**Background**
University labs and training centres teach automated driving on indoor model roads. They run their robots themselves and pay for the repairs. They need a four-wheel autonomous driving research robot that handles like a road car, so that software written for cars carries over. About 100 are needed a year.

**Goals**
- Reach 1.5 m/s and climb a 10° ramp.
- Run 2 hours from a 24 V supply at an average of 60 W.
- Turn within a 0.8 m radius, measured at the middle of the rear axle.
- Keep all four tyres on the floor with one of them on a 25 mm kerb.
- Give the lidar a clear horizontal view all round.
- Let the lidar be refitted within 0.1° of its old heading.
- Let the battery be changed without disturbing sensors or wiring.

**Constraints**
- At most 600 mm long, 480 mm wide and 420 mm high, at any steering angle; at most 17 kg; at least 35 mm of ground clearance.
- It carries the labs' standard kit:
  - lidar, 102 mm across and 78 mm high, with four M4 threads on a 56 mm square and two 4 mm locating holes 88 mm apart;
  - depth camera, 160 x 45 x 30 mm;
  - computer, 103 x 90 mm;
  - touch display, 208 x 170 mm, with 75 mm VESA holes;
  - two satellite antennas, 95 mm across, on 1 inch stems, at least 250 mm apart.
- A latching stop button to IEC 60947-5-1, within reach from above, halts the robot within 0.8 m on the level.
- Handling loads: 300 N from the front at axle height; 200 N down on the stop button; 100 N on the display; 150 N down and 65 N sideways on the lidar; 150 N down and 80 N sideways on an antenna.
- Dry rooms only.
- Parts made to drawing cost at most 1,400 euros per robot, and tooling at most 3,000 euros in all.

The designer's answer:

**What the brief asks of the wheels**

At the 17 kg limit, a 10° ramp with 3% rolling drag takes 17 × 9.81 × (0.174 + 0.03) = 34 N. On 150 mm tyres that is 2.6 N·m at the axle. The worst load on the rear wheels is the 200 N slap on a stop button at the tail. It acts 89 mm behind the rear axle, and with half the weight it puts about 170 N on each rear wheel.

**Driving like a car**

1. *Steered front wheels, driven rear wheels.* Skid steering needs no linkage, but it turns on the spot and scrubs its tyres, so car software would not carry over. The wheelbase is 320 mm and the track 378 mm. At 30° on the inner wheel the radius is 320 / tan 30° + 163 = 717 mm.

2. *Two gear motors, no differential.* One motor would need a differential and two half-shafts. Two 42 mm motors fit back to back: each is 143 mm long with its brake, which leaves 8 mm between them in 294 mm. Each must give 1.3 N·m on the ramp and is rated at 2 N·m, with 5 N·m peak. At 230 rpm the robot does 1.8 m/s. Software sets the speed difference in a bend.

3. *A bearing outside each gearbox.* The wheel's middle lies 42 mm outside the gearbox face. Hung on the gearbox alone, 170 N would load two small bearings 9 mm apart with up to some 920 N. A turned housing therefore holds a 17 x 26 x 5 bearing 17.5 mm inboard of the wheel's middle. Its outer ring can slide, so clamping the hub puts no thrust through the balls.

4. *A rocking front beam.* A rigid axle lifts a wheel on a kerb, and four sprung wheels mean many more parts. A milled 6061 beam swings 6° each way on an 8 mm pin, which lets one front wheel rise 39 mm above the other. The pin lies 88 mm above the floor, level with the drag link's inner ball, so rocking does not steer the wheels straight ahead. If 300 N strikes one tyre with its knuckle on the stop, 211 mm from the middle, acetal pads at 38 mm support the beam: 300 × 173 / 853 mm³ = 61 MPa, against a yield of 276 MPa.

5. *One servo with a saver.* If the front tyres slid about their kingpins, at 83 N, friction 0.8 and 26 mm offset, the servo would need about 1.1 N·m, its rated torque. Rolling wheels need less. The spring saver gives way at 2 N·m, below the servo's 3.2 N·m stall, so a short kerb knock spares the gears; after 15° the saver meets a stop, and a longer knock drives the servo back.

**Three sensors that want the same sky**

6. *Lidar on top, everything else below its window.* Antennas on taller masts would see more sky but would stand in the lidar's view. The window runs from 307 to 353 mm above the floor. The display ends at 296 mm and the antennas at 288 mm. Side shelves put the antennas 300 mm apart.

7. *A round dowel and a diamond pin under the lidar.* Screws alone would let it turn in their clearance. With 0.05 mm of play at each pin, 88 mm apart, its heading repeats within 2 × 0.05 / 88, or 0.07°.

**A chassis without moulds**

8. *Folded sheet.* A moulded tub would need a tool that the budget cannot carry at 100 a year. The tray and top plate are 3 mm 5052 aluminium, joined by eight 60 mm pillars and the two pivot blocks. Most brackets are 2 mm. The computer shelf is S355 steel, for the narrow necks of its legs.

9. *The stop button on a tongue of the top plate.* On the tray's tail wall it would need reaching down for. On its console it points upward, 208 mm above the floor. A 200 N slap acts 26 mm behind the tongue's root: 5.2 N·m on 150 mm³ gives 35 MPa, against a yield of 193 MPa.

**Power, leads and the stop**

10. *A slide-in pack.* The 24 V, 6.4 Ah pack holds 154 Wh; two hours at 60 W take 120 Wh. It lies between the axles and slides through a hatch in the left wall onto a fixed plug. No lead lies behind the hatch.

11. *A stop that brakes.* The button drops relays that lay each motor across a resistor and cut the servo's supply. It also cuts the current that holds off a spring-applied brake on each motor. With resistors alone a stopped robot would creep on a ramp: each rear wheel must hold 17 × 9.81 × 0.174 × 0.075 / 2 = 1.1 N·m, and a brake of 0.1 N·m behind the 25:1 gearbox holds 2.5 N·m. Computer and sensors stay on.

12. *Three leads between top plate and chassis.* Converter, USB and stop button plug into the controller under a service lid. None of the three plugs fits another's socket.

**Making**

- Sheet metal pieces: laser cut, folded where needed and powder coated; bends keep to one radius per thickness, except the steel shelf's.
- Rims, bead rings, hubs, housings, antenna posts, axles, pins, acetal pads, washers and spacers: turned. Each bearing seat is a plain step, open to one end.
- Beam, pivot blocks and knuckles: milled from bar. One knuckle, turned over, serves both sides.
- Camera cradle and antenna feet: printed in PA12, which needs no mould at this volume.
- Tie rod and drag link: cut from 5 mm rod and threaded.
- Deck standoffs: sawn from hexagon brass and tapped. Computer mount: cut from acetal sheet. Battery pads: cut from rubber sheet. Controller: a printed circuit board.
- Bought: motors, servo and saver, tyres, bearings, bushes, rod ends, pack, switches, connectors and the sensor kit.

**Assembly and service**

1. Press nuts into the tray; fit switch, charge socket and fuse holder.
2. Fit motors, housings and hubs.
3. Build the front axle on the bench, screw it in from below, then add servo and drag link.
4. Fit battery strap, controller and pillars, then the ballast plate from below.
5. Fit stop console, receiver and antennas to the top plate on the bench; screw it down and slide the bumper on.
6. Add converter, camera and computer shelf; plug in the three leads and close the lid; then fit lidar deck and display.
7. Fit wheels, then the pack and its hatch.

A wheel comes off with three screws, and the pack with two. Taking off the rear hub bares the motor's screws. The saver must come off before the servo, because it covers two of its screws.

**Check against the brief**

- Size: met; under 530 x 480 mm at full lock, 369 mm high.
- Standard kit: met for lidar (56 and 88 mm), display (75 mm) and antennas (25.5 mm bore). The brief gives no fixing holes for camera and computer, so those drawn are to be confirmed on the units.
- Mass: 16.5 kg estimated, from 15.2 kg of pieces, 0.3 kg of leads and 1.0 kg of ballast; to be weighed.
- Speed: met by rating, 1.8 m/s.
- Ramp: met, 1.3 N·m needed of 2 N·m rated.
- Running time: 154 Wh against 120 Wh, or against 140 Wh if the brakes' coils, which draw 5 W each whenever the robot drives, come on top; to be tested.
- Turning radius: met, about 0.7 m.
- Kerb: met, 39 mm.
- Ground clearance: met, 47 − 3 − 3 = 41 mm under the heads of the ballast plate's screws.
- Lidar view: met on the horizontal. To the rear, beams steeper than about 8° downward strike the display.
- Lidar refit: met, within 0.07°, as long as the deck stays on its standoffs. The short arm of a 2.5 mm key, about 20 mm long, reaches the lidar's screws in the 38 mm above the computer's fan. Taking the deck off can turn it by about 0.2° in its screw holes, so the heading must then be calibrated again.
- Antenna spacing: met, 300 mm.
- Battery change: met; two screws free the hatch, and the 70 mm wide pack slides out through a 74 mm opening.
- Stop button: latching and reachable from above. The part's description doesn't name IEC 60947-5-1 yet, so a type certified to it has to be chosen. Stopping distance is estimated at 0.6 m; to be tested. From 1.8 m/s, 0.8 m takes 16.5 × 1.8² / 1.6 = 33 N, and the brakes give 2 × 2.5 / 0.075 = 67 N. The rear tyres' grip as weight shifts forward, and the delay of relays and brakes, are still to be worked out.
- Handling loads: beam and tongue hold by the sums above; the complete load paths are to be tested. The 65 N side push on the lidar, 361 mm up, gives 23 N·m; 80 N on an antenna, 256 mm up, gives 20 N·m, nearly as much. Because the beam rocks freely, such pushes first lean the robot up to 6° onto the beam's stop and lift a rear wheel. A 328 mm track without ballast would set only 15.5 × 9.81 × 0.164 = 25 N·m of weight against them, too little once the robot leans. So the track is 378 mm, with the antenna shelves cut back clear of the steered tyres. As ballast, a 3 mm steel plate under the tray, about midway between the axles, brings the mass to 16.5 kg: 16.5 × 9.81 × 0.189 = 31 N·m faces the lidar's push, and about 26 N·m the slap's 18 N·m about the rear axle. The lean takes some of that back, so the pushes are to be tested with the beam on its stop. 150 N down on the middle of an antenna doesn't lean the robot: it gives 150 × 0.068 = 10 N·m outside the line from rear wheel to pivot, against 16.5 × 9.81 × 0.094 = 15 N·m of weight inside it. At the dome's outer edge, 150 × 0.116 = 17 N·m does, so that is to be tested too.
- Cost: not costed. Folded sheet, only two printed designs, one rim for all wheels and one knuckle for both sides serve it. Quotes are needed before release, against 1,400 euros for the made parts and 3,000 for tooling.

Trade-offs I accept, except where a change is named:

- The brakes hold the rear wheels whenever the robot is stopped or switched off, so to move it by hand, those wheels have to be lifted.
- The front tyres stand 10 mm ahead of the bumper, and the axle is not built for a full-speed crash. Unless the labs, who pay for repairs, consent, the bumper must reach past the steered tyres.
- The display hides the stop button from someone standing well ahead. This stays open: a second button ahead of the display has to be drawn, or the labs asked to agree.
- A radio stop is a need still missed, since a robot at speed is hard to catch. It must have fail-safe contacts in series with the button's. To be worked out are its place, an aerial clear of the metal, and its supply, for which the stop button's plug has no free pole.
- Apart from two spare holes at the nose, further sensors need holes of their own in the top plate.

The model that follows doesn't have the radio stop. I won't release it until that is in.

design.py (build123d, millimetres) builds the pieces and their assembly, and ends with product, the parts list, where each made piece names the folder of its shop programs. Its other words: bodies: what moves as one, the first standing still; joins: how the copies of a body hold; joints: a tree, each at 0 in the pose drawn; stops: copies that meet at the end of a range; loops: pins that close a linkage; couples: gears, screws, belts and cables; rolls: how it runs on the floor; cables: drawn only; order: each copy with the way it comes from, and how far; show: about six seconds of the product at work; along: threaded on before the wire is fixed; in_place: wound, tied or threaded where it sits; yearly: how many are made in a year; spec: the ratings, loads, sizes and flows of such a product; drives: what moves each axis; unit: two parts of one bought reducer or screw; tolerances: datums, sizes and fits that matter, by piece. Part 1 of 4:

FILE: design.py
"""A four-wheel autonomous driving research robot: Ackermann front steering, two driven rear wheels.

x is the robot's left, y points rearward, the origin lies on the floor midway between the axles.
"""

import functools
import math

from build123d import *


SIDES = (1, -1)  # left, right
UP, DOWN, LEFT, RIGHT, REAR, FRONT = (0, 0, 1), (0, 0, -1), (1, 0, 0), (-1, 0, 0), (0, 1, 0), (0, -1, 0)
BASE = (Align.CENTER, Align.CENTER, Align.MIN)
HANG = (Align.CENTER, Align.CENTER, Align.MAX)

# Shop standards
SHEET, TRAY_SHEET, PLATE_T = 2, 3, 3
BEND_RADIUS = {SHEET: 2, TRAY_SHEET: 4}
LEAD_IN = 0.4
FOOT_L, FOOT_HOLE = 17, 9.5  # a hat section's foot, and its screw, from the leg
CLEAR = {3: 3.4, 4: 4.5, 5: 5.5}  # ISO 273 medium
PITCH = {3: 0.5, 4: 0.7, 5: 0.8, 6: 1}
CLINCH_HOLE = {3: 4.2, 4: 5.4}
SUNK_HEAD = {3: 6.72, 4: 8.96}  # ISO 10642
HORN_NUT, KINGPIN_NUT, PIVOT_NUT = (3, 5.5, 8, 4.6), (4, 7, 10, 6), (5, 8, 11.8, 7.1)  # flanged lock nuts: thread, flats, flange, height

# Axles
WHEELBASE, TRACK, TYRE_D, TYRE_W = 320, 378, 150, 46
AXLE_Y, AXLE_Z = WHEELBASE / 2, TYRE_D / 2
WHEELS = [(1, -AXLE_Y, 10), (-1, -AXLE_Y, -25), (1, AXLE_Y, 0), (-1, AXLE_Y, 46)]  # side, y, angle at which it stands

# Wheel: z runs outward from the tyre's middle
RIM_W, RIM_D, RIM_SEAT, RIM_BORE, RIM_LIP = 40, 90, 78, 68, 3
RING_BORE, RING_SLEEVE, RING_PRESS, TYRE_BORE = 71, 8, 0.1, 75  # the tyre is stretched onto its seat
CONE_D, RIM_CONE, RING_CONE = 74, 6, 3.5  # both lead-in cones begin inside the tyre's bore
DISH_D, DISH_STEP, WEB_IN, WEB_OUT = 60, 15, 6, 10
WHEEL_PCD, WHEEL_SCREWS = 50, 3
TREAD_PITCHES, GROOVE_W, GROOVE_SWING, SHOULDER_R, SHOULDER_Z = 36, 1.4, 1.1, 72.5, 20
GROOVES = ((-12, 72.2), (-4, 73), (4, 73), (12, 72.2))  # place, radius of the floor
NOTCH_W, WALL_RIB_R, WALL_RIB_D = 2.2, 49, 1
HUB_D, HUB_FLANGE_D, HUB_FLANGE_T, HUB_MOUTH, HUB_MOUTH_DEEP = 34, 60, 7, 24, 6
B608, B6803 = (8, 22, 7, 12.5), (17, 26, 5, 19.9)  # bore, outside, width, inner ring's outside
SPACER_D, SPACER_T, SPACER_PLAY, HUB_RIB_D = 12, 2, 0.2, 19
HUB_SPACER_PLAY, HUB_SPACER_RELIEF, HUB_SPACER_LEAD_IN = 0.4, 0.4, 0.3
FRONT_SEAT, REAR_SEAT, REAR_JOURNAL = B608[1] - 0.01, B6803[1] + 0.01, B6803[0] + 0.01  # M7, H7 and m5
FRONT_HUB_END = -9

# Chassis
TRAY_Z, PLATE_Z = 47, 113  # underside of the tray, top of the top plate
FLOOR_Z, LID_Z = TRAY_Z + TRAY_SHEET, PLATE_Z - PLATE_T
WAIST_X, WAIST_FRONT, WAIST_REAR, FLOOR_FRONT = 88, -100, 48, -198
HIP_X, HIP_FRONT, HIP_REAR, TAIL_Y = 150, 129, 186, 222
PLATE_X, PLATE_LAP, PLATE_CORNER = 104, 1, 14
NOSE_Y, NOSE_X, NOSE_BROW, NOSE_RAKE, NOSE_WIDE = -225, 85, 94, 24, 117
NOSE_RETURN, NOSE_CHIN, NOSE_SEAM, NOSE_TOP = 20, 43, 0.2, (24, 31)  # top: its length at the sides and in the middle
NOSE_Z, NUT_NOTCH = PLATE_Z + SHEET, 10  # the top plate runs on under the bumper's top
JAW_PLAY, NOSE_HOLE = 1, 6.6  # between chin and floor; the holes under the cap screws' washers
NOSE_FOOT = TRAY_Z - JAW_PLAY - SHEET
CHIN_SLOT, CHIN_FLARE, CHIN_STOP = 9.2, 4, 8.5  # the stop is the head of an ISO 4762 M5
LIP_Y, LIP_L, LIP_ANGLE = -203, 14, 30  # the floor's upturned front edge leads the chin under it
NOSE_PILLARS = [(s * 70, -190) for s in SIDES]
PLATE_PILLARS = [(s * x, y) for x, y in ((72, -80), (96, 112), (72, 197)) for s in SIDES]
NOSE_SPARE_HOLES = [(s * 95, -179) for s in SIDES]
BALLAST, BALLAST_T, BALLAST_HOLE = [(80, -128), (80, 62), (108, 90), (108, 124)], 3, 10  # half its outline; the holes clear the tray's nuts
GROMMETS, GROMMET_HOLE = [(24, 2), (-30, 26)], 25
COAX_D, COAX_Y, CLIP_RISE = 2.5, 56, 1.75  # an adhesive clip holds its lead so far off the wall
COAX_CLIPS = [(96, COAX_Y), (62, 21), (-96, COAX_Y), (-66, COAX_Y)]
LEAD_CLIP, CLIP_T, CLIP_REACH = (4, -30), 1.2, 11.5
CLIP_SCREW = (LEAD_CLIP[0], LEAD_CLIP[1] + CLIP_REACH)
COILS, COIL_Y, COIL_Z = ((-66, -72), (-50, -60), (-36, -48)), (-28, 88), (146, 220)  # the lidar's spare lead: x of each turn at its front and rear
COIL_LEAN = (12, 4)  # how far the top of a turn lies to the left, at its front and rear
TAIL_Z = 94
SWITCH_X, SWITCH_CUT, SWITCH_TABS, JACK_X, JACK_HOLE = 62, (28.7, 22), 10, -60, 8.2
FUSE_Y, FUSE_Z, FUSE_HOLE, FUSE_DEEP, FUSE_TABS = 29, 92, 12.2, 26, 7  # in the right wall, beside the pack's plug

# Service lid over the controller's plugs
SERVICE_WINDOW, SERVICE_AT, SERVICE_LID = (60, 86, 6), (48, 79), (68, 114, 6)
LID_HOLES = [(0, e * 50) for e in SIDES]

# Stop button, on a console behind the display
CONSOLE, CONSOLE_Y, CONSOLE_SCREW_Y, CONSOLE_GAP = (64, 54, 56), 249, 19, 1
CONSOLE_Z = PLATE_Z + CONSOLE[2]
CONSOLE_FEET = [(s * (CONSOLE[0] / 2 + FOOT_HOLE), CONSOLE_Y + e * CONSOLE_SCREW_Y) for s in SIDES for e in SIDES]
TONGUE_X, TONGUE_END, TONGUE_CORNER = 50, 282, 6  # the top plate runs on under the console
STOP_D, STOP_HOLE, STOP_TRAVEL = 22, 22.3, 5  # IEC 60947-5-1, 22 mm
STOP_LEAD_D, STOP_CLIPS = 3.5, [(0, 218), (7, 52)]
STOP_COLLAR, STOP_HEAD, STOP_NUT, STOP_RISE, STOP_THREAD = (29.5, 11), (40, 19), (29, 6), 39, 13
STOP_BLOCK, STOP_DEEP, STOP_WIRES = (38, 10), 47, 39

# Rear drive
MOTOR_D, GEARBOX_L, CAN_L, BRAKE_L, ENCODER_L = 42, 39, 67, 25, 12
MOTOR_BOSS, MOTOR_BOSS_H, MOTOR_PCD, MOTOR_SHAFT, MOTOR_SLOT = 25, 5, 35, 8, 13
MOTOR_X = HIP_X - TRAY_SHEET
HOUSING_D, HOUSING_L, BEARING_FLOAT = 44, 25, 1
REAR_SHOULDER = HIP_X + HOUSING_L - BEARING_FLOAT - TRACK / 2
SHAFT_L, SHAFT_SHOULDER, SHAFT_THREAD, SHAFT_SHORT, GEARBOX_BEARING = 33, 6, 8, 3, (12, 21, 5)
REAR_HUB_END = MOTOR_X + SHAFT_SHOULDER - TRACK / 2  # the end screw and its washer clamp the hub to the shaft's shoulder
REAR_HUB_FLOOR = MOTOR_X + SHAFT_L + SHAFT_SHORT - TRACK / 2
REAR_HUB_BACK, REAR_COLLAR_D, HUB_WASHER = -10, 19.5, (CLEAR[3], 21, 3)
KEY_W, KEY_L, KEY_AT, KEY_SEAT, KEYWAY_TO = 3, 18, 16.5, 2.2, 5.4  # DIN 6885 form A, a size up, as gearboxes of this frame have it
GEAR_MODULE, SUN_TEETH, PLANET_TEETH, PLANETS = 0.7, 12, 18, 3  # two equal stages, drawn as their pitch cylinders
SUN_D, PLANET_D, STAGE_RATIO = GEAR_MODULE * SUN_TEETH, GEAR_MODULE * PLANET_TEETH, 2 + 2 * PLANET_TEETH / SUN_TEETH
COVER_T, STAGE_L, CARRIER_T, GEAR_GAP = 9, 12.5, 3.5, 0.2
STAGE_Z = [-COVER_T - GEAR_GAP - k * STAGE_L for k in (0, 1)]  # output stage, input stage
GEAR_W, PLANET_PINS, CAN_END = STAGE_L - CARRIER_T - 2 * GEAR_GAP, SUN_D + PLANET_D, -GEARBOX_L - CAN_L
BRAKE_END, BRAKE_DISC = CAN_END - BRAKE_L, (28, 4, 8)  # the disc: across, thickness, its middle from the can
ARMATURE_D, ARMATURE_Z, ARMATURE_L, ROTOR_SHAFT, CAN_WALL = 28, -66, 38, 5, 2

# Front axle and steering
KINGPIN_X, KINGPIN_D, PIVOT_D, PIN_PLAY, PIN_TAIL = 163, 6, 8, 0.03, 2
BEAM_W, BEAM_H, BUSH_FLANGE, BUSH_PRESS, END_PLAY = 16, 20, 2, 0.03, 0.2
KING_BUSH, PIVOT_BUSH = (KINGPIN_D, 10, 6, 14), (PIVOT_D, 12, 8, 16)  # bore, outside, length, flange
BLOCK_W, BLOCK_T, BLOCK_CORNER, BLOCK_SCREW_X, BLOCK_THREAD, BLOCK_DOWEL = 96, 10, 2, 38, 12, (12, 9.4)  # dowel: length, seat
BLOCK_OFF = BEAM_W / 2 + BUSH_FLANGE + END_PLAY + BLOCK_T / 2
BLOCK_SCREWS = [(s * BLOCK_SCREW_X, -AXLE_Y + e * BLOCK_OFF) for e in SIDES for s in SIDES]
THRUST_X, THRUST_D, THRUST_SHANK, THRUST_PRESS, THRUST_PLAY = 38, 16, 8, 0.08, 0.08
THRUST_T = BUSH_FLANGE + END_PLAY - THRUST_PLAY
HUMP_TOP, HUMP_FOOT, HUMP_WALL, HUMP_BLEND = 9, 29, 5, 8
BUMP_X, BUMP_D, BUMP_H, ROCK = 72, 10, 7, 6
FORK_GAP, EAR_T, EAR_R, FORK_BACK = BEAM_H + 2 * (BUSH_FLANGE + END_PLAY), 6, 9, 16
FORK_H = FORK_GAP + 2 * EAR_T
ARM_L, ARM_T, ARM_EYE, ARM_ROOT, ARM_ELBOW, STEER_STOP = 45, 12, 6, 15, 20, 36
ARM_ANGLE = math.atan2(KINGPIN_X, WHEELBASE)  # the arms aim at the middle of the rear axle
ARM_END = (-ARM_L * math.sin(ARM_ANGLE), ARM_L * math.cos(ARM_ANGLE))
BALL_X, BALL_Y = KINGPIN_X + ARM_END[0], ARM_END[1] - AXLE_Y
BALL_W, BALL_D, ROD_D, ROD_END_L, ROD_ENGAGE, ROD_THREAD, LINK_SPACER = 8, 11.1, 5, 27, 8, 16, 3
TIE_Z, DRAG_Z = AXLE_Z - (ARM_T + BALL_W) / 2, AXLE_Z + (ARM_T + BALL_W) / 2 + LINK_SPACER
PIVOT_Z = DRAG_Z  # the beam rocks about the drag link's inner ball, so that rocking does not steer
PIVOT_RISE = PIVOT_Z - AXLE_Z
TIE_L, DRAG_L = 2 * BALL_X - 2 * (ROD_END_L - ROD_ENGAGE), BALL_X - 2 * (ROD_END_L - ROD_ENGAGE)
AXLE_HEAD, AXLE_HEAD_T, AXLE_THREAD, EYE_HOLE, PIN_SLOT = 12, 2, 12, 5.1, 1.5
HORN_R, HORN_W, HORN_T, HORN_TOP, HORN_HOLE, SERVO_Z = 26, 7, 3, 17, 3.2, 80
SPLINE_D, SPLINE_TEETH, SPLINE_Z = 5.9, 25, (6.6, 15.6)  # the servo's standard output
SAVER_D, SAVER_FOOT, SAVER_NECK, SAVER_DOG, SAVER_Z = 33, 13, 9, 8, (12, 27)
SAVER_SEAT, SAVER_WELL, SAVER_LIP = 22.5, 6.5, 0.8  # the screw's seat and counterbore, and the lip over the spring
SAVER_LEAVES, SAVER_LEAF, SAVER_PLAY = 4, 1, 0.1
SAVER_PEG, SAVER_PEG_H, SAVER_PEG_R, SAVER_SWING = 4, 3, 8.5, 15  # the stop that ends the spring's travel
SAVER_DRUM = SAVER_D - 2 * SAVER_LEAVES * (SAVER_LEAF + SAVER_PLAY)
SAVER_SPRING_H = SAVER_Z[1] - SAVER_LIP - SAVER_PLAY - HORN_TOP
HORN_GAP, HORN_SLEEVE = SERVO_Z + HORN_TOP - HORN_T - DRAG_Z - BALL_W / 2, BALL_W - 0.5
SERVO_Y = BALL_Y + HORN_R
SERVO_L, SERVO_W, SERVO_MID = 40.4, 20, -10.1  # standard-size servo
SERVO_HOLES = [(SERVO_MID + a * 24.75, b * 5) for a in SIDES for b in SIDES]
BRIDGE_L, BRIDGE_W = 74, 27
BRIDGE_FEET = [(SERVO_MID + s * (BRIDGE_L / 2 + FOOT_HOLE), SERVO_Y) for s in SIDES]

# Battery and controller
BATTERY, BATTERY_Y, PULL_LOOP = (140, 70, 42), -17, (20, 34, 5)
PAD, PAD_Y, PAD_T = (14, 24, 12), 23, 12.5  # free length, height, sheet; each side of the pull loop; fitted length
BATTERY_X, BATTERY_Z = WAIST_X - PAD_T - BATTERY[0] / 2, FLOOR_Z + BATTERY[2] / 2
DOCK_NOSE, DOCK_FLANGE, DOCK_HOOD = (26, 12, 9), (48, 18, 6), (24, 14, 12)  # the fixed plug that the pack slides onto
DOCK_PLAY, DOCK_LEAD_IN, DOCK_KEY, DOCK_SEAT, DOCK_WALL = 0.4, 1.5, 3, 3.5, 2
DOCK_PIN, DOCK_PINS = (2.5, 6, 5), [(4.5 * (k - 1.5), 0) for k in range(4)]  # across, free length, root; plus, minus and the charge pair
DOCK_X, DOCK_SCREWS = BATTERY_X - BATTERY[0] / 2, [(s * 19, 0) for s in SIDES]
STRAP_W, STRAP_TAB, STRAP_PLAY = 100, (60, 38), 1
STRAP_X, STRAP_Y = DOCK_FLANGE[2] + SHEET - DOCK_X, BATTERY[1] / 2 + STRAP_PLAY + SHEET
STRAP_H = BATTERY[2] + STRAP_PLAY + SHEET
STRAP_FEET = [(s * 36, BATTERY_Y + e * (STRAP_Y + FOOT_HOLE)) for e in SIDES for s in SIDES]
HATCHWAY, HATCH, HATCH_CORNER, HATCH_Z = (BATTERY[1] + 4, BATTERY[2] + 2), (114, 52), 6, 74
HATCH_SCREWS = [(s * 49, 0) for s in SIDES]
LOOM_D, LOOM_Y, LOOM_Z, TAIL_CLIP_X = 5, (18, 40), 69, -10  # minus and the charge leads are tied to the right wall, and plus is clipped to the tail
XT30 = (10.2, 5.2, 5)  # width, thickness, pitch
BOARD, BOARD_CORNER, BOARD_Y, BOARD_POST = (140, 100, 1.6), 3, 86, 10
BOARD_Z = TRAY_Z + BOARD_POST
BOARD_TOP = BOARD_Z + BOARD[2]
BOARD_HOLES = [(s * 65, e * 45) for e in SIDES for s in SIDES]
SOCKETS = {"battery": (58, 31), "left motor": (10, 31), "right motor": (-10, 31), "converter": (55, -43), "left encoder": (46, 44), "right encoder": (-46, 44),
           "stop": (41, -43), "usb": (26, -43), "servo": (-50, -43)}
POWER_OUTLETS, ENCODER_SOCKETS = ("left motor", "right motor", "converter"), ("left encoder", "right encoder")
XT30_BODY, XT30_NOSE, XT30_WALL, XT30_TAG = 5, 6, 0.7, 1.8
XH_PITCH, XH_DEEP, XH_HIGH, XH_WALL, XH_FLOOR, XH_MATED, XH_OFF = 2.5, 5.75, 7, 0.8, 2.1, 9.8, -0.5
XH_POLES = {"servo": 3, "encoder": 6, "usb": 5}
MICRO_FIT, MICRO_FIT_PITCH, MICRO_FIT_SILO, MICRO_FIT_MATED = (9.65, 7, 9.9), 3, (2.4, 6.5), 17.6  # Molex Micro-Fit 3.0, 2 x 2

# Computer shelf and lidar deck
SHELF_Z, SHELF_X, SHELF_FRONT, SHELF_REAR = 208, 102, -218, -40
SHELF_H, SHELF_BEND = SHELF_Z - PLATE_Z, 3
LEG_FRONT, LEG_REAR, LEG_SLOT, LEG_KNEE, SKIRT = -156, -100, (60, 10), 28, 12
NOTCH_FRONT, NOTCH_REAR, NOTCH_DEEP, WINDOW_SILL = -141, -113, 8, 22
SHELF_WINDOW, SHELF_WINDOWS = (22, 54, 8), [(s * 72, -170) for s in SIDES]
SHELF_SLOTS = {(18, 4.5): [(x, -205) for x in (-50, 0, 50)], (28, 10): [(s * 24, -192) for s in SIDES]}  # size: places
FOOT_X, FOOT_W, DRIVER_HOLE = 90, 19, 6
LEG_FEET = [(s * FOOT_X, y) for s in SIDES for y in (-149, -106)]
STACK_Y = -133  # middle of computer, deck and lidar
STANDOFF_L, STANDOFF_AF, STANDOFF_THREAD = 80, 5, 8
STANDOFFS = [(s * 94, STACK_Y + e * 52) for s in SIDES for e in SIDES]
DECK, DECK_CORNER, DOWEL_D, DOWEL_SEAT = (204, 120, 3), 7, 4, 3.98
DECK_Z = SHELF_Z + STANDOFF_L
LIDAR_D, LIDAR_BASE, LIDAR_WINDOW, LIDAR_CAP, LIDAR_TURN, LIDAR_OUTLET = 102, 16, 46, 16, 10, 86
LIDAR_Z, LEAD_D = DECK_Z + DECK[2], 7
LIDAR_SCREWS = [(a * 28, b * 28) for a in SIDES for b in SIDES]
LIDAR_DOWELS = [(s * 44, 0) for s in SIDES]  # a round dowel on the left, a diamond pin on the right
LIDAR_DOWEL_L, DIAMOND_SHANK, DIAMOND_LAND, DIAMOND_ANGLE = 8, 3, 0.8, 60  # angle: between the two flanks of a land
LIDAR_SEATS, SEAT_POSITION = (DOWEL_SEAT, 2.98), 0.05  # reamed in the deck for dowel and diamond pin
MOUNT, MOUNT_WINDOW, MOUNT_Y = (108, 114, 6), (60, 60, 8), STACK_Y
MOUNT_SCREWS = [(s * 48, e * 51) for s in SIDES for e in SIDES]
COMPUTER_SCREWS = [(s * 43, e * 29) for s in SIDES for e in SIDES]
COMPUTER, COMPUTER_Z = (103, 90, 11), SHELF_Z + MOUNT[2]
PORT_Y = 45
USB_PORTS = [(x, z) for x in (-18, 0) for z in (16, 24.5)]
LAN_PORT, VIDEO_PORT, POWER_PORT = (-38, 19.5), (21, 16), (41, 18)
USB_HUB, USB_HUB_AT, USB_HUB_PORTS = (29, 108, 11), (-69, -123), (33, 11, -11, -33)
PLUG = {"usb": (12, 4.5), "lan": (11.7, 8), "video": (16, 4.8), "usb-c": (8.3, 2.5), "hdmi": (10.4, 2.4)}  # tongues of the standard plugs
PLUG_DEEP, PLUG_GRIP = 8, 0.04

# Units on the top plate
CAMERA, CAMERA_Y, CAMERA_Z = (160, 45, 30), -184.5, 147.5
LENSES, LENS_D = (-39, 9, 33), 13
CRADLE, CRADLE_Y, CRADLE_WALL, CRADLE_RECESS = (108, 26, 3), -184, (76, 4, 13), (44, 7, 2)
CRADLE_SCREW_X, CAMERA_SCREW_X, CAMERA_SCREW_Z = 46, 30, 7
CRADLE_FIXINGS = [(s * CRADLE_SCREW_X, CRADLE_Y) for s in SIDES]
CONVERTER, CONVERTER_AT, CONVERTER_EARS = (74, 74, 32), (-28, -94), [(43, 0), (-43, 0)]
INTERFACE, INTERFACE_AT, INTERFACE_EARS = (20, 56, 66), (68, -122), [(-17, 12), (-17, -12)]
RECEIVER, RECEIVER_AT, RECEIVER_EARS = (70, 50, 26), (-29, 95), [(17, 32), (-17, -32)]
MODEM, MODEM_AT, MODEM_EARS = (144, 54, 48), (0, 179), [(40, -34), (-40, -34)]
AERIAL_AT, AERIAL_BASE, AERIAL_L, AERIAL_OUTLET = (98, 90), (20, 18), 104, 9  # the modem's whip
MODEM_SMA, MODEM_USB = (58, 26), (10, 26)  # x and height on its front
EAR = 3
UNIT_SCREWS = [(at[0] + x, at[1] + y) for at, ears in ((CONVERTER_AT, CONVERTER_EARS), (INTERFACE_AT, INTERFACE_EARS), (RECEIVER_AT, RECEIVER_EARS), (MODEM_AT, MODEM_EARS)) for x, y in ears]

# Satellite antennas
MAST_X, MAST_Y, WING_T = 150, -22, 4
WING = [(-62, 54), (48, 54), (62, 40), (62, -38), (48, -52), (-62, -52)]  # the front edge clears the steered tyre
WING_SCREWS, WING_BORE = [(-54, 44), (-54, -43)], 16
FOOT_D, FOOT_RIM, FOOT_PCD, FOOT_NECK, FOOT_H, FOOT_SEAT = 104, 1, 80, 33, 47, 4
FLARE_Z, FLARE_R, FLARE_ANGLE, FOOT_EDGE_R = 26, 19, 80, 2.5
FOOT_WALL, FOOT_HOLLOW, FOOT_RECESS, FOOT_BOSS, FOOT_RIB = 3, 92, 1.2, 10, 2
SPIGOT_D, SPIGOT_BORE, SPIGOT_POCKET = 25.3, 13, (4.2, 9)  # the pocket takes the lower set screw: across, radius of its floor
POST_D, POST_BORE, POST_L, POST_GRUB, SPIGOT_L = 34, 25.5, 60, (14, 40), 28
GRUB_TURN, GRUB_L, MAST_TURN = (60, 220), (8, 4), (120, 0)  # each mast stands with its upper set screw outward
DOME_D, DOME_NECK, DOME_SKIRT, DOME_WAIST, DOME_H, STEM_D, STEM_L = 95, 6, 16, 39, 64, 25.4, 26  # 1 inch marine stem
DOME_SEAM = 44
FOOT_Z = PLATE_Z + WING_T
POST_Z = FOOT_Z + FOOT_H

# Display: s runs down its back from the top edge, n stands off the back
DISPLAY, SCREEN, DISPLAY_TOP, LEAN = (208, 170, 11), (199, 150), (91, 288.5), 45
VESA, VESA_S = 75, 92  # VESA MIS-D 75
CARRIER_X, CARRIER_TOP, CARRIER_END, CARRIER_DEEP = 100, 39, 174, 22
CARRIER_WINDOW, CARRIER_WAIST, LIP_HOLES = (50, 50, 8), (61, 112, 14), [(x, 16) for x in (-48, 0, 48)]  # waist: from, to, depth
CHEEK_SCREW_S, CHEEK_SCREW_N = (134, 166), 13
CHEEK_FRONT, CHEEK_REAR = 137, 198
CHEEK_HEAD, CHEEK_PORT = [(181, 1), (128, 1), (125, 10)], [(142, 4), (159, 4), (156, 16), (145, 16)]  # s, n
CHEEK_WINDOW, CHEEK_SLITS, CHEEK_SLIT = [(158, 11), (187, 11), (168, 38)], [(174, 62), (184, 52), (169, 52), (181, 44), (191, 32)], (12, 2, -35)  # y, height
CHEEK_FEET = [(s * FOOT_X, y) for s in SIDES for y in (147, 186)]
AUDIO_S, HDMI_S, TOUCH_S, CASE_SCREW_X = 99, 118, 137, (-90, 0, 90)


def facing(at, way, turn=0):
    """The place at a point, with its z axis along way."""
    return Plane(at, z_dir=way).location * Rot(0, 0, turn)


def symmetric(points):
    """A closed outline from its half at x > 0."""
    return [*points, *((-x, y) for x, y in reversed(points))]


def chamfered(points):
    """An outline whose corners (r, z, c) are broken by c."""
    out = []
    for k, (r, z, *c) in enumerate(points):
        for other in (points[k - 1], points[(k + 1) % len(points)]) if c else ():
            step = c[0] / math.dist((r, z), other[:2])
            out.append((r + (other[0] - r) * step, z + (other[1] - z) * step))
        out += [] if c else [(r, z)]
    return out


def moved(points, x=0, y=0):
    return [(a + x, b + y) for a, b in points]


def half_section(*points):
    """The half section of a turned piece, to be revolved about z."""
    with BuildSketch(Plane.XZ) as section:
        Polygon(*chamfered(points), align=None)
    return section.sketch


def circle_of(d, count, start=0):
    return [(d / 2 * math.cos(a := math.radians(start + 360 * k / count)), d / 2 * math.sin(a)) for k in range(count)]


def setback(t, angle=90, r=None):
    """From a folded corner, taken as sharp, to where its bend begins."""
    return ((r or BEND_RADIUS[t]) + t) * math.tan(math.radians(angle / 2))


def fold(corner, outward, inward, length, t=SHEET, angle=90, r=None):
    """Adds a bend round the middle of a sharp outer corner. Gives the flange's outer plane, with y running away from the corner."""
    edge = Plane(corner, x_dir=Vector(outward).cross(Vector(inward)), z_dir=inward)
    start = edge.location * Pos(0, -setback(t, angle, r))
    with BuildSketch(Plane(start * Rot(90, 0, 0))) as section:
        Rectangle(length, t, align=(Align.CENTER, Align.MIN))
    revolve(section.sketch, Axis((start * Pos(0, 0, (r or BEND_RADIUS[t]) + t)).position, edge.x_dir), angle)
    return Plane(edge.location * Rot(angle, 0, 0))


def holes(points, d):
    """Round holes in the sketch that is open."""
    with Locations(*points):
        Circle(d / 2, mode=Mode.SUBTRACT)


def behind_display(s, n):
    """y and z of a point s down the display's back and n off it."""
    along, across = math.sin(math.radians(LEAN)), math.cos(math.radians(LEAN))
    return DISPLAY_TOP[0] + s * along - n * across, DISPLAY_TOP[1] - s * across - n * along


# ---------------------------------------------------------------- chassis


def make_tray():
    t, high = TRAY_SHEET, LID_Z - TRAY_Z
    back, mitre, flare = setback(t), setback(t, 45), HIP_X - WAIST_X
    tail_x, hip_y, lip = HIP_X - (TAIL_Y - HIP_REAR), (HIP_FRONT + HIP_REAR) / 2, setback(t, LIP_ANGLE)
    with BuildPart() as tray:
        with BuildSketch():
            Polygon(*symmetric([(WAIST_X - back, LIP_Y + lip), (WAIST_X - back, HIP_FRONT - flare - back), (HIP_X - back, HIP_FRONT - back),
                                (HIP_X - back, HIP_REAR + back), (tail_x + back, TAIL_Y - back)]), align=None)
            holes(NOSE_PILLARS + PLATE_PILLARS + BLOCK_SCREWS, CLEAR[5])
            holes(BRIDGE_FEET + STRAP_FEET, CLINCH_HOLE[4])
            holes([(x, y + BOARD_Y) for x, y in BOARD_HOLES], CLINCH_HOLE[3])
        extrude(amount=t)
        with BuildSketch(fold((0, LIP_Y, 0), FRONT, UP, 2 * (WAIST_X - back), t, LIP_ANGLE)):
            with Locations((0, (lip + LIP_L) / 2)):
                Rectangle(2 * (WAIST_X - back), LIP_L - lip)
        extrude(amount=t)
        for s in SIDES:
            ends = (WAIST_FRONT, BATTERY_Y - HATCHWAY[0] / 2, BATTERY_Y + HATCHWAY[0] / 2, WAIST_REAR) if s > 0 else (WAIST_FRONT, WAIST_REAR)
            for a, b in zip(ends[::2], ends[1::2]):
                fold((s * WAIST_X, (a + b) / 2, 0), (s, 0, 0), UP, b - a, t)
            with BuildSketch(Plane.YZ.offset(s * WAIST_X)):
                with Locations(((WAIST_FRONT + WAIST_REAR) / 2, (back + high) / 2)):
                    Rectangle(WAIST_REAR - WAIST_FRONT, high - back)
                if s > 0:  # the pack slides out here, on the floor
                    with Locations((BATTERY_Y, t)):
                        RectangleRounded(*HATCHWAY, 3, align=(Align.CENTER, Align.MIN), mode=Mode.SUBTRACT)
                    holes(moved(HATCH_SCREWS, BATTERY_Y, HATCH_Z - TRAY_Z), CLINCH_HOLE[4])
                else:
                    holes([(FUSE_Y, FUSE_Z - TRAY_Z)], FUSE_HOLE)
            extrude(amount=-s * t)
            fold((s * HIP_X, hip_y, 0), (s, 0, 0), UP, HIP_REAR - HIP_FRONT - 2 * mitre, t)
            with BuildSketch(Plane.YZ.offset(s * HIP_X)):  # motor wall
                with Locations((hip_y, (back + high) / 2)):
                    Rectangle(HIP_REAR - HIP_FRONT - 2 * mitre, high - back)
                with Locations((AXLE_Y, AXLE_Z - TRAY_Z)):
                    Circle(MOTOR_BOSS / 2 + 0.15, mode=Mode.SUBTRACT)
                    Rectangle(MOTOR_SLOT, high, align=(Align.CENTER, Align.MIN), mode=Mode.SUBTRACT)  # the shaft drops in here
                    holes(circle_of(MOTOR_PCD, 4, 45), CLEAR[4])
            extrude(amount=-s * t)
            for e, y, reach in ((-1, HIP_FRONT, (flare - 7) * math.sqrt(2)), (1, HIP_REAR, (HIP_X - tail_x) * math.sqrt(2) - t)):  # the front one clears the waist's wall in the flat blank
                half, way = (high - back - t) / 2, -s * e
                wing = fold((s * HIP_X, y, high - half), (0, e, 0), (-s, 0, 0), 2 * half, t, 45)
                sill = half + back - 0.5
                with BuildSketch(wing):
                    Polygon((-way * half, mitre), (way * half, mitre), (way * half, mitre + t), (way * sill, mitre + 3 * t), (way * sill, reach), (-way * half, reach), align=None)
                extrude(amount=t)
        fold((0, TAIL_Y, 0), REAR, UP, 2 * (tail_x - 1), t)
        with BuildSketch(Plane.XZ.offset(-TAIL_Y)):  # switch panel
            with Locations((0, (back + high) / 2)):
                Rectangle(2 * (tail_x - 1), high - back)
            holes([(JACK_X, TAIL_Z - TRAY_Z)], JACK_HOLE)
            with Locations((SWITCH_X, TAIL_Z - TRAY_Z)):
                Rectangle(*SWITCH_CUT, mode=Mode.SUBTRACT)
        extrude(amount=t)
    return tray.part


WING_FIXINGS = [(s * (MAST_X + x), MAST_Y + y) for s in SIDES for x, y in WING_SCREWS]
LID_SCREWS = moved(LID_HOLES, *SERVICE_AT)
PLATE_NUTS = LEG_FEET + CHEEK_FEET + WING_FIXINGS + UNIT_SCREWS + LID_SCREWS + CONSOLE_FEET + [CLIP_SCREW]


def make_top_plate():
    """It closes the chassis from nose to tail: screwed to eight pillars, and dowelled to both pivot blocks."""
    wide, end = HIP_X + PLATE_LAP, TAIL_Y + PLATE_LAP
    with BuildPart() as plate:
        with BuildSketch() as outline:
            Polygon(*symmetric([(PLATE_X, FLOOR_FRONT), (PLATE_X, HIP_FRONT - (wide - PLATE_X) - 2), (wide, HIP_FRONT - 2),
                                (wide, HIP_REAR + 1), (wide - (end - HIP_REAR - 1), end), (TONGUE_X, end), (TONGUE_X, TONGUE_END)]), align=None)
            fillet(outline.vertices().filter_by(lambda v: v.Y > 0 and abs(v.X) > TONGUE_X + 1), PLATE_CORNER)
            fillet(outline.vertices().filter_by(lambda v: abs(v.X) < TONGUE_X + 1), TONGUE_CORNER)
            fillet(outline.vertices().filter_by(lambda v: v.Y < 0), 2)
            holes(NOSE_PILLARS + PLATE_PILLARS + NOSE_SPARE_HOLES, CLEAR[5])
            holes([AERIAL_AT], CLEAR[4])
            with Locations(*moved(CRADLE_FIXINGS, y=-NUT_NOTCH)):
                SlotCenterToCenter(2 * NUT_NOTCH, NUT_NOTCH, rotation=90, mode=Mode.SUBTRACT)  # the bumper's nuts slide in here
            holes(BLOCK_SCREWS, DOWEL_D + 0.2)
            holes(PLATE_NUTS, CLINCH_HOLE[4])
            holes(GROMMETS, GROMMET_HOLE)
            with Locations(SERVICE_AT):
                RectangleRounded(*SERVICE_WINDOW, mode=Mode.SUBTRACT)
        extrude(amount=PLATE_T)
    return plate.part


def make_nose():
    """The bumper. Its top is clamped, and its chin bears on two screw heads with play in height. Its origin is the middle of the lower front corner."""
    brow, rise, flare = NOSE_BROW - NOSE_FOOT, NOSE_Z - NOSE_BROW, NOSE_WIDE - NOSE_X
    tilt, sweep = math.degrees(math.atan2(NOSE_RAKE, rise)), math.degrees(math.atan2(NOSE_RAKE, flare))
    slope, facet = math.hypot(NOSE_RAKE, rise), math.hypot(NOSE_RAKE, flare)
    back, half, eave = setback(SHEET), NOSE_X - setback(SHEET, sweep), brow - setback(SHEET, tilt)
    with BuildPart() as nose:
        with BuildSketch(Plane.XZ):
            with Locations((0, (back + eave) / 2)):
                Rectangle(2 * half, eave - back)
        extrude(amount=-SHEET)
        ramp = fold((0, 0, brow), UP, REAR, 2 * half, angle=tilt)
        heel, head = setback(SHEET, tilt), slope - setback(SHEET, 90 - tilt)
        crest = NOSE_X + flare * head / slope - NOSE_SEAM
        with BuildSketch(ramp):  # it laps over the cheeks, and the seams are not welded
            Polygon(*symmetric([(half, heel), (NOSE_X + flare * (heel + 1) / slope - NOSE_SEAM, heel + 1), (crest, head)]), align=None)
        extrude(amount=SHEET)
        fold((0, NOSE_RAKE, brow + rise), ramp.y_dir, ramp.z_dir, 2 * crest, angle=90 - tilt)
        with BuildSketch(Plane.XY.offset(brow + rise)):  # laps over the top plate
            Polygon(*symmetric([(crest, NOSE_RAKE + setback(SHEET, 90 - tilt)), (NOSE_WIDE, NOSE_RAKE + back + 1), (NOSE_WIDE, NOSE_RAKE + NOSE_TOP[0]), (PLATE_X, NOSE_RAKE + NOSE_TOP[1])]), align=None)
            holes(moved(NOSE_PILLARS, y=-NOSE_Y), NOSE_HOLE)
            holes(moved(NOSE_SPARE_HOLES, y=-NOSE_Y), CLEAR[5])
            holes(moved(CRADLE_FIXINGS, y=-NOSE_Y), CLINCH_HOLE[4])
        extrude(amount=-SHEET)
        for s in SIDES:
            low, high = back - brow / 2, eave - brow / 2
            cheek = fold((s * NOSE_X, 0, (back + eave) / 2), (s, 0, 0), REAR, eave - back, angle=sweep)
            cheek = Plane(cheek.location * Pos(-s * (low + high) / 2))
            near, far, ridge = setback(SHEET, sweep), facet - setback(SHEET, 90 - sweep), brow / 2 + rise - SHEET - 0.6
            with BuildSketch(cheek):
                Polygon((s * low, near), (-s * brow / 2, near + SHEET), (-s * brow / 2, far), (s * ridge, far), (s * high, near), align=None)
            extrude(amount=SHEET)
            side = fold((s * NOSE_WIDE, NOSE_RAKE, (ridge + brow / 2) / 2), cheek.y_dir, cheek.z_dir, ridge + brow / 2, angle=90 - sweep)
            with BuildSketch(side):
                with Locations((0, (setback(SHEET, 90 - sweep) + NOSE_RETURN) / 2)):
                    Rectangle(ridge + brow / 2, NOSE_RETURN - setback(SHEET, 90 - sweep))
            extrude(amount=SHEET)
        fold((0, 0, 0), DOWN, REAR, 2 * half)
        with BuildSketch():  # laps under the tray
            with Locations((0, (back + NOSE_CHIN) / 2)):
                Rectangle(2 * half, NOSE_CHIN - back)
            with Locations(*moved(NOSE_PILLARS, y=(NOSE_CHIN - CHIN_STOP) / 2 - NOSE_Y)):  # these slots slide home on the heads of the pillars' screws
                SlotOverall(NOSE_CHIN, CHIN_SLOT, rotation=90, mode=Mode.SUBTRACT)
            with Locations(*[(x, NOSE_CHIN) for x, _ in NOSE_PILLARS]):
                Polygon(*symmetric([(CHIN_SLOT / 2, -CHIN_FLARE), (CHIN_SLOT / 2 + CHIN_FLARE, 0)]), align=None, mode=Mode.SUBTRACT)
        extrude(amount=SHEET)
    return nose.part


def hat_legs(reach, high, width, out, feet):
    """Adds the two legs of a hat section, reach to each side along out, with their feet turned outward."""
    back = setback(SHEET)
    for s in SIDES:
        way = Vector(out) * s
        leg = fold(way * reach + Vector(0, 0, high), way, DOWN, width)
        with BuildSketch(leg) as web:
            with Locations((0, high / 2)):
                Rectangle(width, high - 2 * back)
        extrude(web.sketch, SHEET)
        foot = fold(way * (reach - SHEET), DOWN, way, width)
        with BuildSketch(foot) as sole:
            with Locations((0, (back + FOOT_L + SHEET) / 2)):
                Rectangle(width, FOOT_L + SHEET - back)
            fillet(sole.vertices().group_by(Axis.Y)[-1], 3)
            holes([(u, FOOT_HOLE + SHEET) for u in feet], CLEAR[4])
        extrude(sole.sketch, SHEET)


def make_servo_bridge():
    high = SERVO_Z - FLOOR_Z
    with BuildPart() as bridge:
        with BuildSketch(Plane.XY.offset(high)):
            Rectangle(BRIDGE_L - 2 * setback(SHEET), BRIDGE_W)
            Rectangle(SERVO_L + 0.5, SERVO_W + 0.5, mode=Mode.SUBTRACT)
            holes([(x - SERVO_MID, y) for x, y in SERVO_HOLES], CLINCH_HOLE[3])
        extrude(amount=-SHEET)
        hat_legs(BRIDGE_L / 2, high, BRIDGE_W, LEFT, [0])
    return bridge.part


def make_battery_strap():
    back = setback(SHEET)
    with BuildPart() as strap:
        with BuildSketch(Plane.XY.offset(STRAP_H)):
            Rectangle(2 * (STRAP_X - back), 2 * (STRAP_Y - back))
        extrude(amount=-SHEET)
        hat_legs(STRAP_Y, STRAP_H, STRAP_W, REAR, [x for x, _ in STRAP_FEET[:2]])
        with BuildSketch(fold((-STRAP_X, 0, STRAP_H), RIGHT, DOWN, STRAP_TAB[0])) as tab:  # it carries the plug that the hatch's pads press the pack onto
            with Locations((0, (back + STRAP_TAB[1]) / 2)):
                Rectangle(STRAP_TAB[0], STRAP_TAB[1] - back)
            fillet(tab.vertices().group_by(Axis.Y)[-1], 3)
            with Locations((0, STRAP_H - BATTERY[2] / 2)):
                RectangleRounded(DOCK_HOOD[0] + DOCK_PLAY, DOCK_HOOD[1] + DOCK_PLAY, 1, mode=Mode.SUBTRACT)
                holes(DOCK_SCREWS, CLINCH_HOLE[3])
        extrude(amount=SHEET)
    return strap.part


def make_battery_hatch():  # in the left wall
    with BuildPart() as hatch:
        with BuildSketch():
            RectangleRounded(*HATCH, HATCH_CORNER)
            holes(HATCH_SCREWS, CLEAR[4])
        extrude(amount=SHEET)
    return hatch.part


def make_battery_pad():  # a soft rubber buffer, squeezed by a tenth between hatch and pack
    with BuildPart() as pad:
        with BuildSketch():
            RectangleRounded(*PAD[:2], 1)
        extrude(amount=PAD[2])
    return pad.part


def make_ballast_plate():  # screwed to four of the pillars, under the tray
    with BuildPart() as plate:
        with BuildSketch() as outline:
            Polygon(*symmetric(BALLAST), align=None)
            fillet(outline.vertices(), 4)
            holes(BRIDGE_FEET + STRAP_FEET, BALLAST_HOLE)
            holes(PLATE_PILLARS[:4], CLEAR[5])
        extrude(amount=BALLAST_T)
    return plate.part


def make_service_lid():  # so thick that its screws end flush with their nuts
    with BuildPart() as lid:
        with BuildSketch():
            RectangleRounded(*SERVICE_LID)
            holes(LID_HOLES, CLEAR[4])
        extrude(amount=PLATE_T)
    return lid.part


def make_stop_console():
    wide, long, high = CONSOLE
    back = setback(SHEET)
    with BuildPart() as console:
        with BuildSketch(Plane.XY.offset(high)):
            Rectangle(wide - 2 * back, long)
            holes([(0, 0)], STOP_HOLE)
        extrude(amount=-SHEET)
        hat_legs(wide / 2, high, long, LEFT, [e * CONSOLE_SCREW_Y for e in SIDES])
        with BuildSketch(fold((0, long / 2 + back, high), REAR, DOWN, wide - 2 * back)) as flap:  # it covers the terminals
            with Locations((0, (back + high - CONSOLE_GAP) / 2)):
                Rectangle(wide - 2 * back, high - CONSOLE_GAP - back)
            fillet(flap.vertices().group_by(Axis.Y)[-1], 2)
        extrude(amount=SHEET)
    return console.part


def make_controller():
    with BuildPart() as board:
        with BuildSketch():
            RectangleRounded(*BOARD[:2], BOARD_CORNER)
            holes(BOARD_HOLES, 3.2)
            holes([(SOCKETS[name][0] + s * XT30[2] / 2, SOCKETS[name][1]) for name in ("battery", *POWER_OUTLETS) for s in SIDES], XT30_TAG)
        extrude(amount=BOARD[2])
    return board.part


# ---------------------------------------------------------------- wheels and rear drive

BEAD_Z = RIM_W / 2 - RIM_LIP
RING_Z, SPIGOT_R = BEAD_Z - RING_SLEEVE, (RING_BORE + RING_PRESS) / 2
RIM_OUTSIDE = [(SPIGOT_R, BEAD_Z, LEAD_IN), (SPIGOT_R, RING_Z - 0.3), (CONE_D / 2, RING_Z - 0.3), (RIM_SEAT / 2, RING_Z - 0.3 - RIM_CONE), (RIM_SEAT / 2, -BEAD_Z),
               (RIM_D / 2, -BEAD_Z), (RIM_D / 2, -RIM_W / 2, 0.5)]
RIM_WELL = [(RIM_BORE / 2, -RIM_W / 2, 1), (RIM_BORE / 2, WEB_IN), (HUB_D / 2, WEB_IN, LEAD_IN), (HUB_D / 2, WEB_OUT)]
RIM_DISH = [(RIM_BORE / 2, BEAD_Z), (RIM_BORE / 2, DISH_STEP), (DISH_D / 2, DISH_STEP, 1), (DISH_D / 2, WEB_OUT)]
RING_OUTSIDE = [(CONE_D / 2, RING_Z), (RIM_SEAT / 2, RING_Z + RING_CONE), (RIM_SEAT / 2, BEAD_Z), (RIM_D / 2, BEAD_Z), (RIM_D / 2, RIM_W / 2, 0.5)]
RING_INSIDE = [(RING_BORE / 2, RING_Z, LEAD_IN), (RING_BORE / 2, BEAD_Z), (RIM_BORE / 2, BEAD_Z), (RIM_BORE / 2, RIM_W / 2, 1)]


def make_rim():
    """It has one lip only, so that the solid tyre slides onto its seat."""
    with BuildPart() as rim:
        revolve(half_section(*RIM_OUTSIDE, *RIM_WELL, *RIM_DISH[::-1]), Axis.Z)
        with PolarLocations(WHEEL_PCD / 2, WHEEL_SCREWS):
            Hole(CLEAR[4] / 2)
    return rim.part


def make_bead_ring():
    """Pressed onto the rim after the tyre, it is the second lip."""
    with BuildPart() as ring:
        revolve(half_section(*RING_OUTSIDE, *RING_INSIDE[::-1]), Axis.Z)
    return ring.part


HUB_PILOT = HUB_D - 0.06
HUB_NOSE = [(HUB_PILOT / 2, RIM_W / 2, 1), (HUB_PILOT / 2, WEB_IN), (HUB_FLANGE_D / 2, WEB_IN, LEAD_IN), (HUB_FLANGE_D / 2, WEB_IN - HUB_FLANGE_T, LEAD_IN)]
HUB_THROAT = [(HUB_MOUTH / 2, RIM_W / 2, 1), (HUB_MOUTH / 2, RIM_W / 2 - HUB_MOUTH_DEEP), (FRONT_SEAT / 2, RIM_W / 2 - HUB_MOUTH_DEEP, LEAD_IN)]
FRONT_HUB_BACK = [(HUB_D / 2, FRONT_HUB_END, LEAD_IN), (HUB_D / 2, WEB_IN - HUB_FLANGE_T)]
FRONT_HUB_BORE = [*HUB_THROAT, (FRONT_SEAT / 2, SPACER_T / 2), (HUB_RIB_D / 2, SPACER_T / 2), (HUB_RIB_D / 2, -SPACER_T / 2)]
FRONT_HUB_SEAT = [(FRONT_SEAT / 2, FRONT_HUB_END, LEAD_IN), (FRONT_SEAT / 2, -SPACER_T / 2)]
SEAT_START = REAR_SHOULDER - B6803[2] - 1
REAR_HUB_SLEEVE = [(B6803[0] / 2 - 0.2, REAR_HUB_END, 0.6), (B6803[0] / 2 - 0.2, SEAT_START - 1), (REAR_JOURNAL / 2, SEAT_START), (REAR_JOURNAL / 2, REAR_SHOULDER),
                   (REAR_COLLAR_D / 2, REAR_SHOULDER), (REAR_COLLAR_D / 2, REAR_HUB_BACK), (HUB_D / 2, REAR_HUB_BACK, LEAD_IN), (HUB_D / 2, WEB_IN - HUB_FLANGE_T)]
REAR_HUB_HOLLOW = [*HUB_THROAT, (FRONT_SEAT / 2, REAR_HUB_FLOOR), (MOTOR_SHAFT / 2, REAR_HUB_FLOOR)]


def make_front_hub():  # seats for two 608 bearings
    with BuildPart() as hub:
        revolve(half_section(*HUB_NOSE, *FRONT_HUB_BACK[::-1], *FRONT_HUB_SEAT, *FRONT_HUB_BORE[::-1]), Axis.Z)
        with PolarLocations(WHEEL_PCD / 2, WHEEL_SCREWS):
            Hole(4 / 2)
    return hub.part


def make_rear_hub():
    """Keyed and clamped to the motor's shaft. Its 6803 bearing is pressed on beforehand, and slides in and out of the housing with it."""
    with BuildPart() as hub:
        revolve(half_section(*HUB_NOSE, *REAR_HUB_SLEEVE[::-1], (MOTOR_SHAFT / 2, REAR_HUB_END, LEAD_IN), *REAR_HUB_HOLLOW[::-1]), Axis.Z)
        with PolarLocations(WHEEL_PCD / 2, WHEEL_SCREWS):
            Hole(4 / 2)
        with Locations((KEYWAY_TO / 2, 0, REAR_HUB_END)):
            Box(KEYWAY_TO, KEY_W, REAR_HUB_FLOOR - REAR_HUB_END, align=BASE, mode=Mode.SUBTRACT)
    return hub.part


SEAT_FLOOR = HOUSING_L - B6803[2] - 2 * BEARING_FLOAT
HOUSING_BORE = [(REAR_SEAT / 2, HOUSING_L, 0.6), (REAR_SEAT / 2, SEAT_FLOOR), (MOTOR_BOSS / 2, SEAT_FLOOR), (MOTOR_BOSS / 2, 0, LEAD_IN)]


def make_bearing_housing():  # piloted on the gearbox's boss
    with BuildPart() as housing:
        revolve(half_section((HOUSING_D / 2, 0, LEAD_IN), (HOUSING_D / 2, HOUSING_L, LEAD_IN), *HOUSING_BORE), Axis.Z)
        with PolarLocations(MOTOR_PCD / 2, 4, 45):
            Hole(CLEAR[4] / 2)
    return housing.part


# ---------------------------------------------------------------- front axle and steering


def beam_outline():
    with BuildSketch() as outline:
        SlotCenterToCenter(2 * KINGPIN_X, BEAM_W)
    return outline.sketch


def beam_profile():
    """The beam from the front: a hump carries the pivot."""
    crown = PIVOT_RISE + PIVOT_BUSH[1] / 2 + HUMP_WALL
    with BuildSketch(Plane.XZ) as profile:
        Polygon(*symmetric([(KINGPIN_X + BEAM_W / 2, -BEAM_H / 2), (KINGPIN_X + BEAM_W / 2, BEAM_H / 2), (HUMP_FOOT, BEAM_H / 2), (HUMP_TOP, crown)]), align=None)
        fillet(profile.vertices().filter_by(lambda v: abs(v.X) < KINGPIN_X), HUMP_BLEND)
    return profile.sketch

def make_beam():
    with BuildPart() as beam:
        extrude(beam_profile(), BEAM_W / 2, both=True)
        extrude(beam_outline(), 2 * BEAM_H, both=True, mode=Mode.INTERSECT)
        with Locations(*[(s * KINGPIN_X, 0) for s in SIDES]):
            Hole(KING_BUSH[1] / 2)
        with Locations(facing((0, 0, PIVOT_RISE), FRONT)):
            Hole(PIVOT_BUSH[1] / 2)
        chamfer([e for e in beam.edges().filter_by(GeomType.CIRCLE) if e.is_closed], LEAD_IN)
    return beam.part


def block_outline():
    with BuildSketch() as outline:
        with Locations((0, FLOOR_Z - PIVOT_Z)):
            RectangleRounded(BLOCK_W, LID_Z - FLOOR_Z, BLOCK_CORNER, align=(Align.CENTER, Align.MIN))
    return outline.sketch


def make_pivot_block():
    """A bulkhead from floor to top plate. The pin carries the beam, and the pads beside it take a knock on one tyre."""
    with BuildPart() as block:
        extrude(block_outline(), BLOCK_T / 2, both=True)
        Hole(PIVOT_D / 2)
        with Locations(*[(s * THRUST_X, -PIVOT_RISE) for s in SIDES]):
            Hole(THRUST_SHANK / 2)
        chamfer([e for e in block.edges().filter_by(GeomType.CIRCLE) if e.is_closed], LEAD_IN)
        with Locations(*[facing((s * BLOCK_SCREW_X, FLOOR_Z - PIVOT_Z, 0), FRONT) for s in SIDES]):
            Hole(5 / 2, BLOCK_THREAD)
            Hole((5 - PITCH[5]) / 2, BLOCK_THREAD + 3)
        with Locations(*[facing((s * BLOCK_SCREW_X, LID_Z - PIVOT_Z, 0), REAR) for s in SIDES]):
            CounterSinkHole(DOWEL_SEAT / 2, DOWEL_SEAT / 2 + LEAD_IN, BLOCK_DOWEL[1] + 2, 90)
    return block.part


PAD_SHANK_R = (THRUST_SHANK + THRUST_PRESS) / 2
THRUST_PAD = [(PAD_SHANK_R, -THRUST_SHANK, 0.6), (PAD_SHANK_R, 0), (THRUST_D / 2, 0), (THRUST_D / 2, THRUST_T)]


def make_thrust_pad():
    with BuildPart() as pad:
        revolve(half_section((0, -THRUST_SHANK), *THRUST_PAD, (0, THRUST_T)), Axis.Z)
    return pad.part


def fork_outline():
    with BuildSketch() as outline:
        Circle(EAR_R)
        Rectangle(FORK_BACK, 2 * EAR_R, align=(Align.MIN, Align.CENTER))
    return outline.sketch


def knuckle_outline():
    """Fork and steering arm. The arm's shoulder meets the beam just past the lock that the rocked beam gives."""
    cos, sin = math.cos(math.radians(STEER_STOP)), math.sin(math.radians(STEER_STOP))
    shoulder = [(-d * cos + BEAM_W / 2 * sin, d * sin + BEAM_W / 2 * cos) for d in (ARM_ROOT, ARM_ROOT + 6)]
    elbow, eye = Vector(FORK_BACK, ARM_ELBOW), Vector(ARM_END)
    with BuildSketch() as outline:
        with BuildLine():
            rim = CenterArc(eye, ARM_EYE, 55, 135)
            Polyline(rim @ 1, shoulder[1], shoulder[0], (EAR_R, shoulder[0][1]), (EAR_R, EAR_R), (0, EAR_R))
            ThreePointArc((0, EAR_R), (-EAR_R, 0), (0, -EAR_R))
            Polyline((0, -EAR_R), (FORK_BACK, -EAR_R), elbow, rim @ 0)
        make_face()
        fillet(outline.vertices().filter_by(lambda v: abs(v.X - EAR_R) < 0.01), 2.2)
    return outline.sketch


def make_knuckle():
    """Turned over, it serves the other side."""
    with BuildPart() as knuckle:
        extrude(fork_outline(), FORK_H / 2, both=True)
        extrude(knuckle_outline(), ARM_T / 2, both=True)
        with Locations((-EAR_R / 2, 0)):
            Box(3 * EAR_R, 2 * EAR_R + 6, FORK_GAP, mode=Mode.SUBTRACT)
        with Locations(facing((0, 0, FORK_H / 2), UP), facing((0, 0, -FORK_H / 2), DOWN)):
            CounterSinkHole(KINGPIN_D / 2, KINGPIN_D / 2 + LEAD_IN, EAR_T + 1, 90)
        with Locations(ARM_END):
            Hole(EYE_HOLE / 2)
        with Locations(facing((EAR_R, 0, 0), RIGHT)):
            CounterBoreHole(B608[0] / 2, AXLE_HEAD / 2 + 0.5, AXLE_HEAD_T, FORK_BACK)
    return knuckle.part


def pin_section(d, shank, head, nut):
    """A headed pin from its tip: thread for a lock nut, relief, shank, head. The head's underside is z = 0."""
    thread, *_, high = nut
    r, relief = (d - PIN_PLAY) / 2, thread / 2 - 0.8 * PITCH[thread]
    return [(thread / 2, -shank - high - PIN_TAIL, 0.7), (thread / 2, -shank - 2), (relief, -shank - 2), (relief, -shank), (r, -shank, 0.3), (r, 0), (head / 2, 0), (head / 2, 3, LEAD_IN)]


# Each nut seats on its pin's shoulder, so that it cannot pinch the beam
KINGPIN = pin_section(KINGPIN_D, FORK_H, 10, KINGPIN_NUT)
PIVOT_PIN = pin_section(PIVOT_D, 2 * BLOCK_OFF + BLOCK_T, 12, PIVOT_NUT)


def make_pin(section):
    with BuildPart() as pin:
        revolve(half_section((0, section[0][1]), *section, (0, section[-1][1])), Axis.Z)
        with Locations((0, 0, section[-1][1])):
            Box(2 * section[-1][0], PIN_SLOT, PIN_SLOT, align=HANG, mode=Mode.SUBTRACT)  # a driver holds it while the nut is drawn up
    return pin.part


def make_kingpin():
    return make_pin(KINGPIN)


def make_pivot_pin():
    return make_pin(PIVOT_PIN)


AXLE_GRIP = FORK_BACK - EAR_R - AXLE_HEAD_T
AXLE_L = AXLE_GRIP + 2 * (SPACER_T + B608[2]) - 0.3
STUB_AXLE = [(B608[0] / 2 - 0.005, AXLE_L, LEAD_IN), (B608[0] / 2 - 0.005, AXLE_GRIP + 0.5), (B608[0] / 2 + 0.015, AXLE_GRIP), (B608[0] / 2 + 0.015, 0),
             (AXLE_HEAD / 2, 0), (AXLE_HEAD / 2, -AXLE_HEAD_T)]


def make_stub_axle():  # pressed into the knuckle
    with BuildPart() as axle:
        revolve(half_section((0, AXLE_L), *STUB_AXLE, (0, -AXLE_HEAD_T)), Axis.Z)
        with Locations((0, 0, AXLE_L)):
            Hole(5 / 2, AXLE_THREAD)
            Hole((5 - PITCH[5]) / 2, AXLE_THREAD + 3)
    return axle.part


def make_ring(bore, outside, length):
    with BuildPart() as ring:
        Cylinder(outside / 2, length, align=BASE)
        Hole(bore / 2)
    return ring.part


def make_bearing_spacer():
    return make_ring(B608[0] + SPACER_PLAY, SPACER_D, SPACER_T)


HUB_SPACER_R, HUB_SPACER_BORE = (HUB_RIB_D - HUB_SPACER_PLAY) / 2, B608[0] + SPACER_PLAY
HUB_SPACER_FACE = [(SPACER_D / 2, SPACER_T), (SPACER_D / 2, SPACER_T - HUB_SPACER_RELIEF), (HUB_SPACER_R, SPACER_T - HUB_SPACER_RELIEF)]


def make_hub_spacer():
    """Between a front hub's bearings. The hub's rib centres its rim until the axle picks it up, and only its lands touch the inner rings."""
    other_face = [(r, SPACER_T - z) for r, z in HUB_SPACER_FACE[::-1]]
    with BuildPart() as spacer:
        revolve(half_section((HUB_SPACER_BORE / 2, SPACER_T, HUB_SPACER_LEAD_IN), *HUB_SPACER_FACE, *other_face, (HUB_SPACER_BORE / 2, 0, HUB_SPACER_LEAD_IN)), Axis.Z)
    return spacer.part


def make_hub_washer():
    return make_ring(*HUB_WASHER)


def make_link_spacer():
    return make_ring(ROD_D + SPACER_PLAY, BALL_W, LINK_SPACER)


HORN_SPACER = [((ROD_D - PIN_PLAY) / 2, -HORN_SLEEVE, 0.3), ((ROD_D - PIN_PLAY) / 2, 0), (BALL_W / 2, 0), (BALL_W / 2, HORN_GAP)]


def make_horn_spacer():
    """It fits the rod end's ball to the arm's M3 bolt, and leaves the eye room to tilt."""
    with BuildPart() as spacer:
        revolve(half_section((HORN_HOLE / 2, -HORN_SLEEVE), *HORN_SPACER, (HORN_HOLE / 2, HORN_GAP)), Axis.Z)
    return spacer.part


def make_rod(length):
    with BuildPart() as rod:
        Cylinder(ROD_D / 2, length, align=BASE)
        chamfer(rod.edges().filter_by(GeomType.CIRCLE), 0.5)
    return rod.part


def make_tie_rod():
    return make_rod(TIE_L)


def make_drag_link():
    return make_rod(DRAG_L)
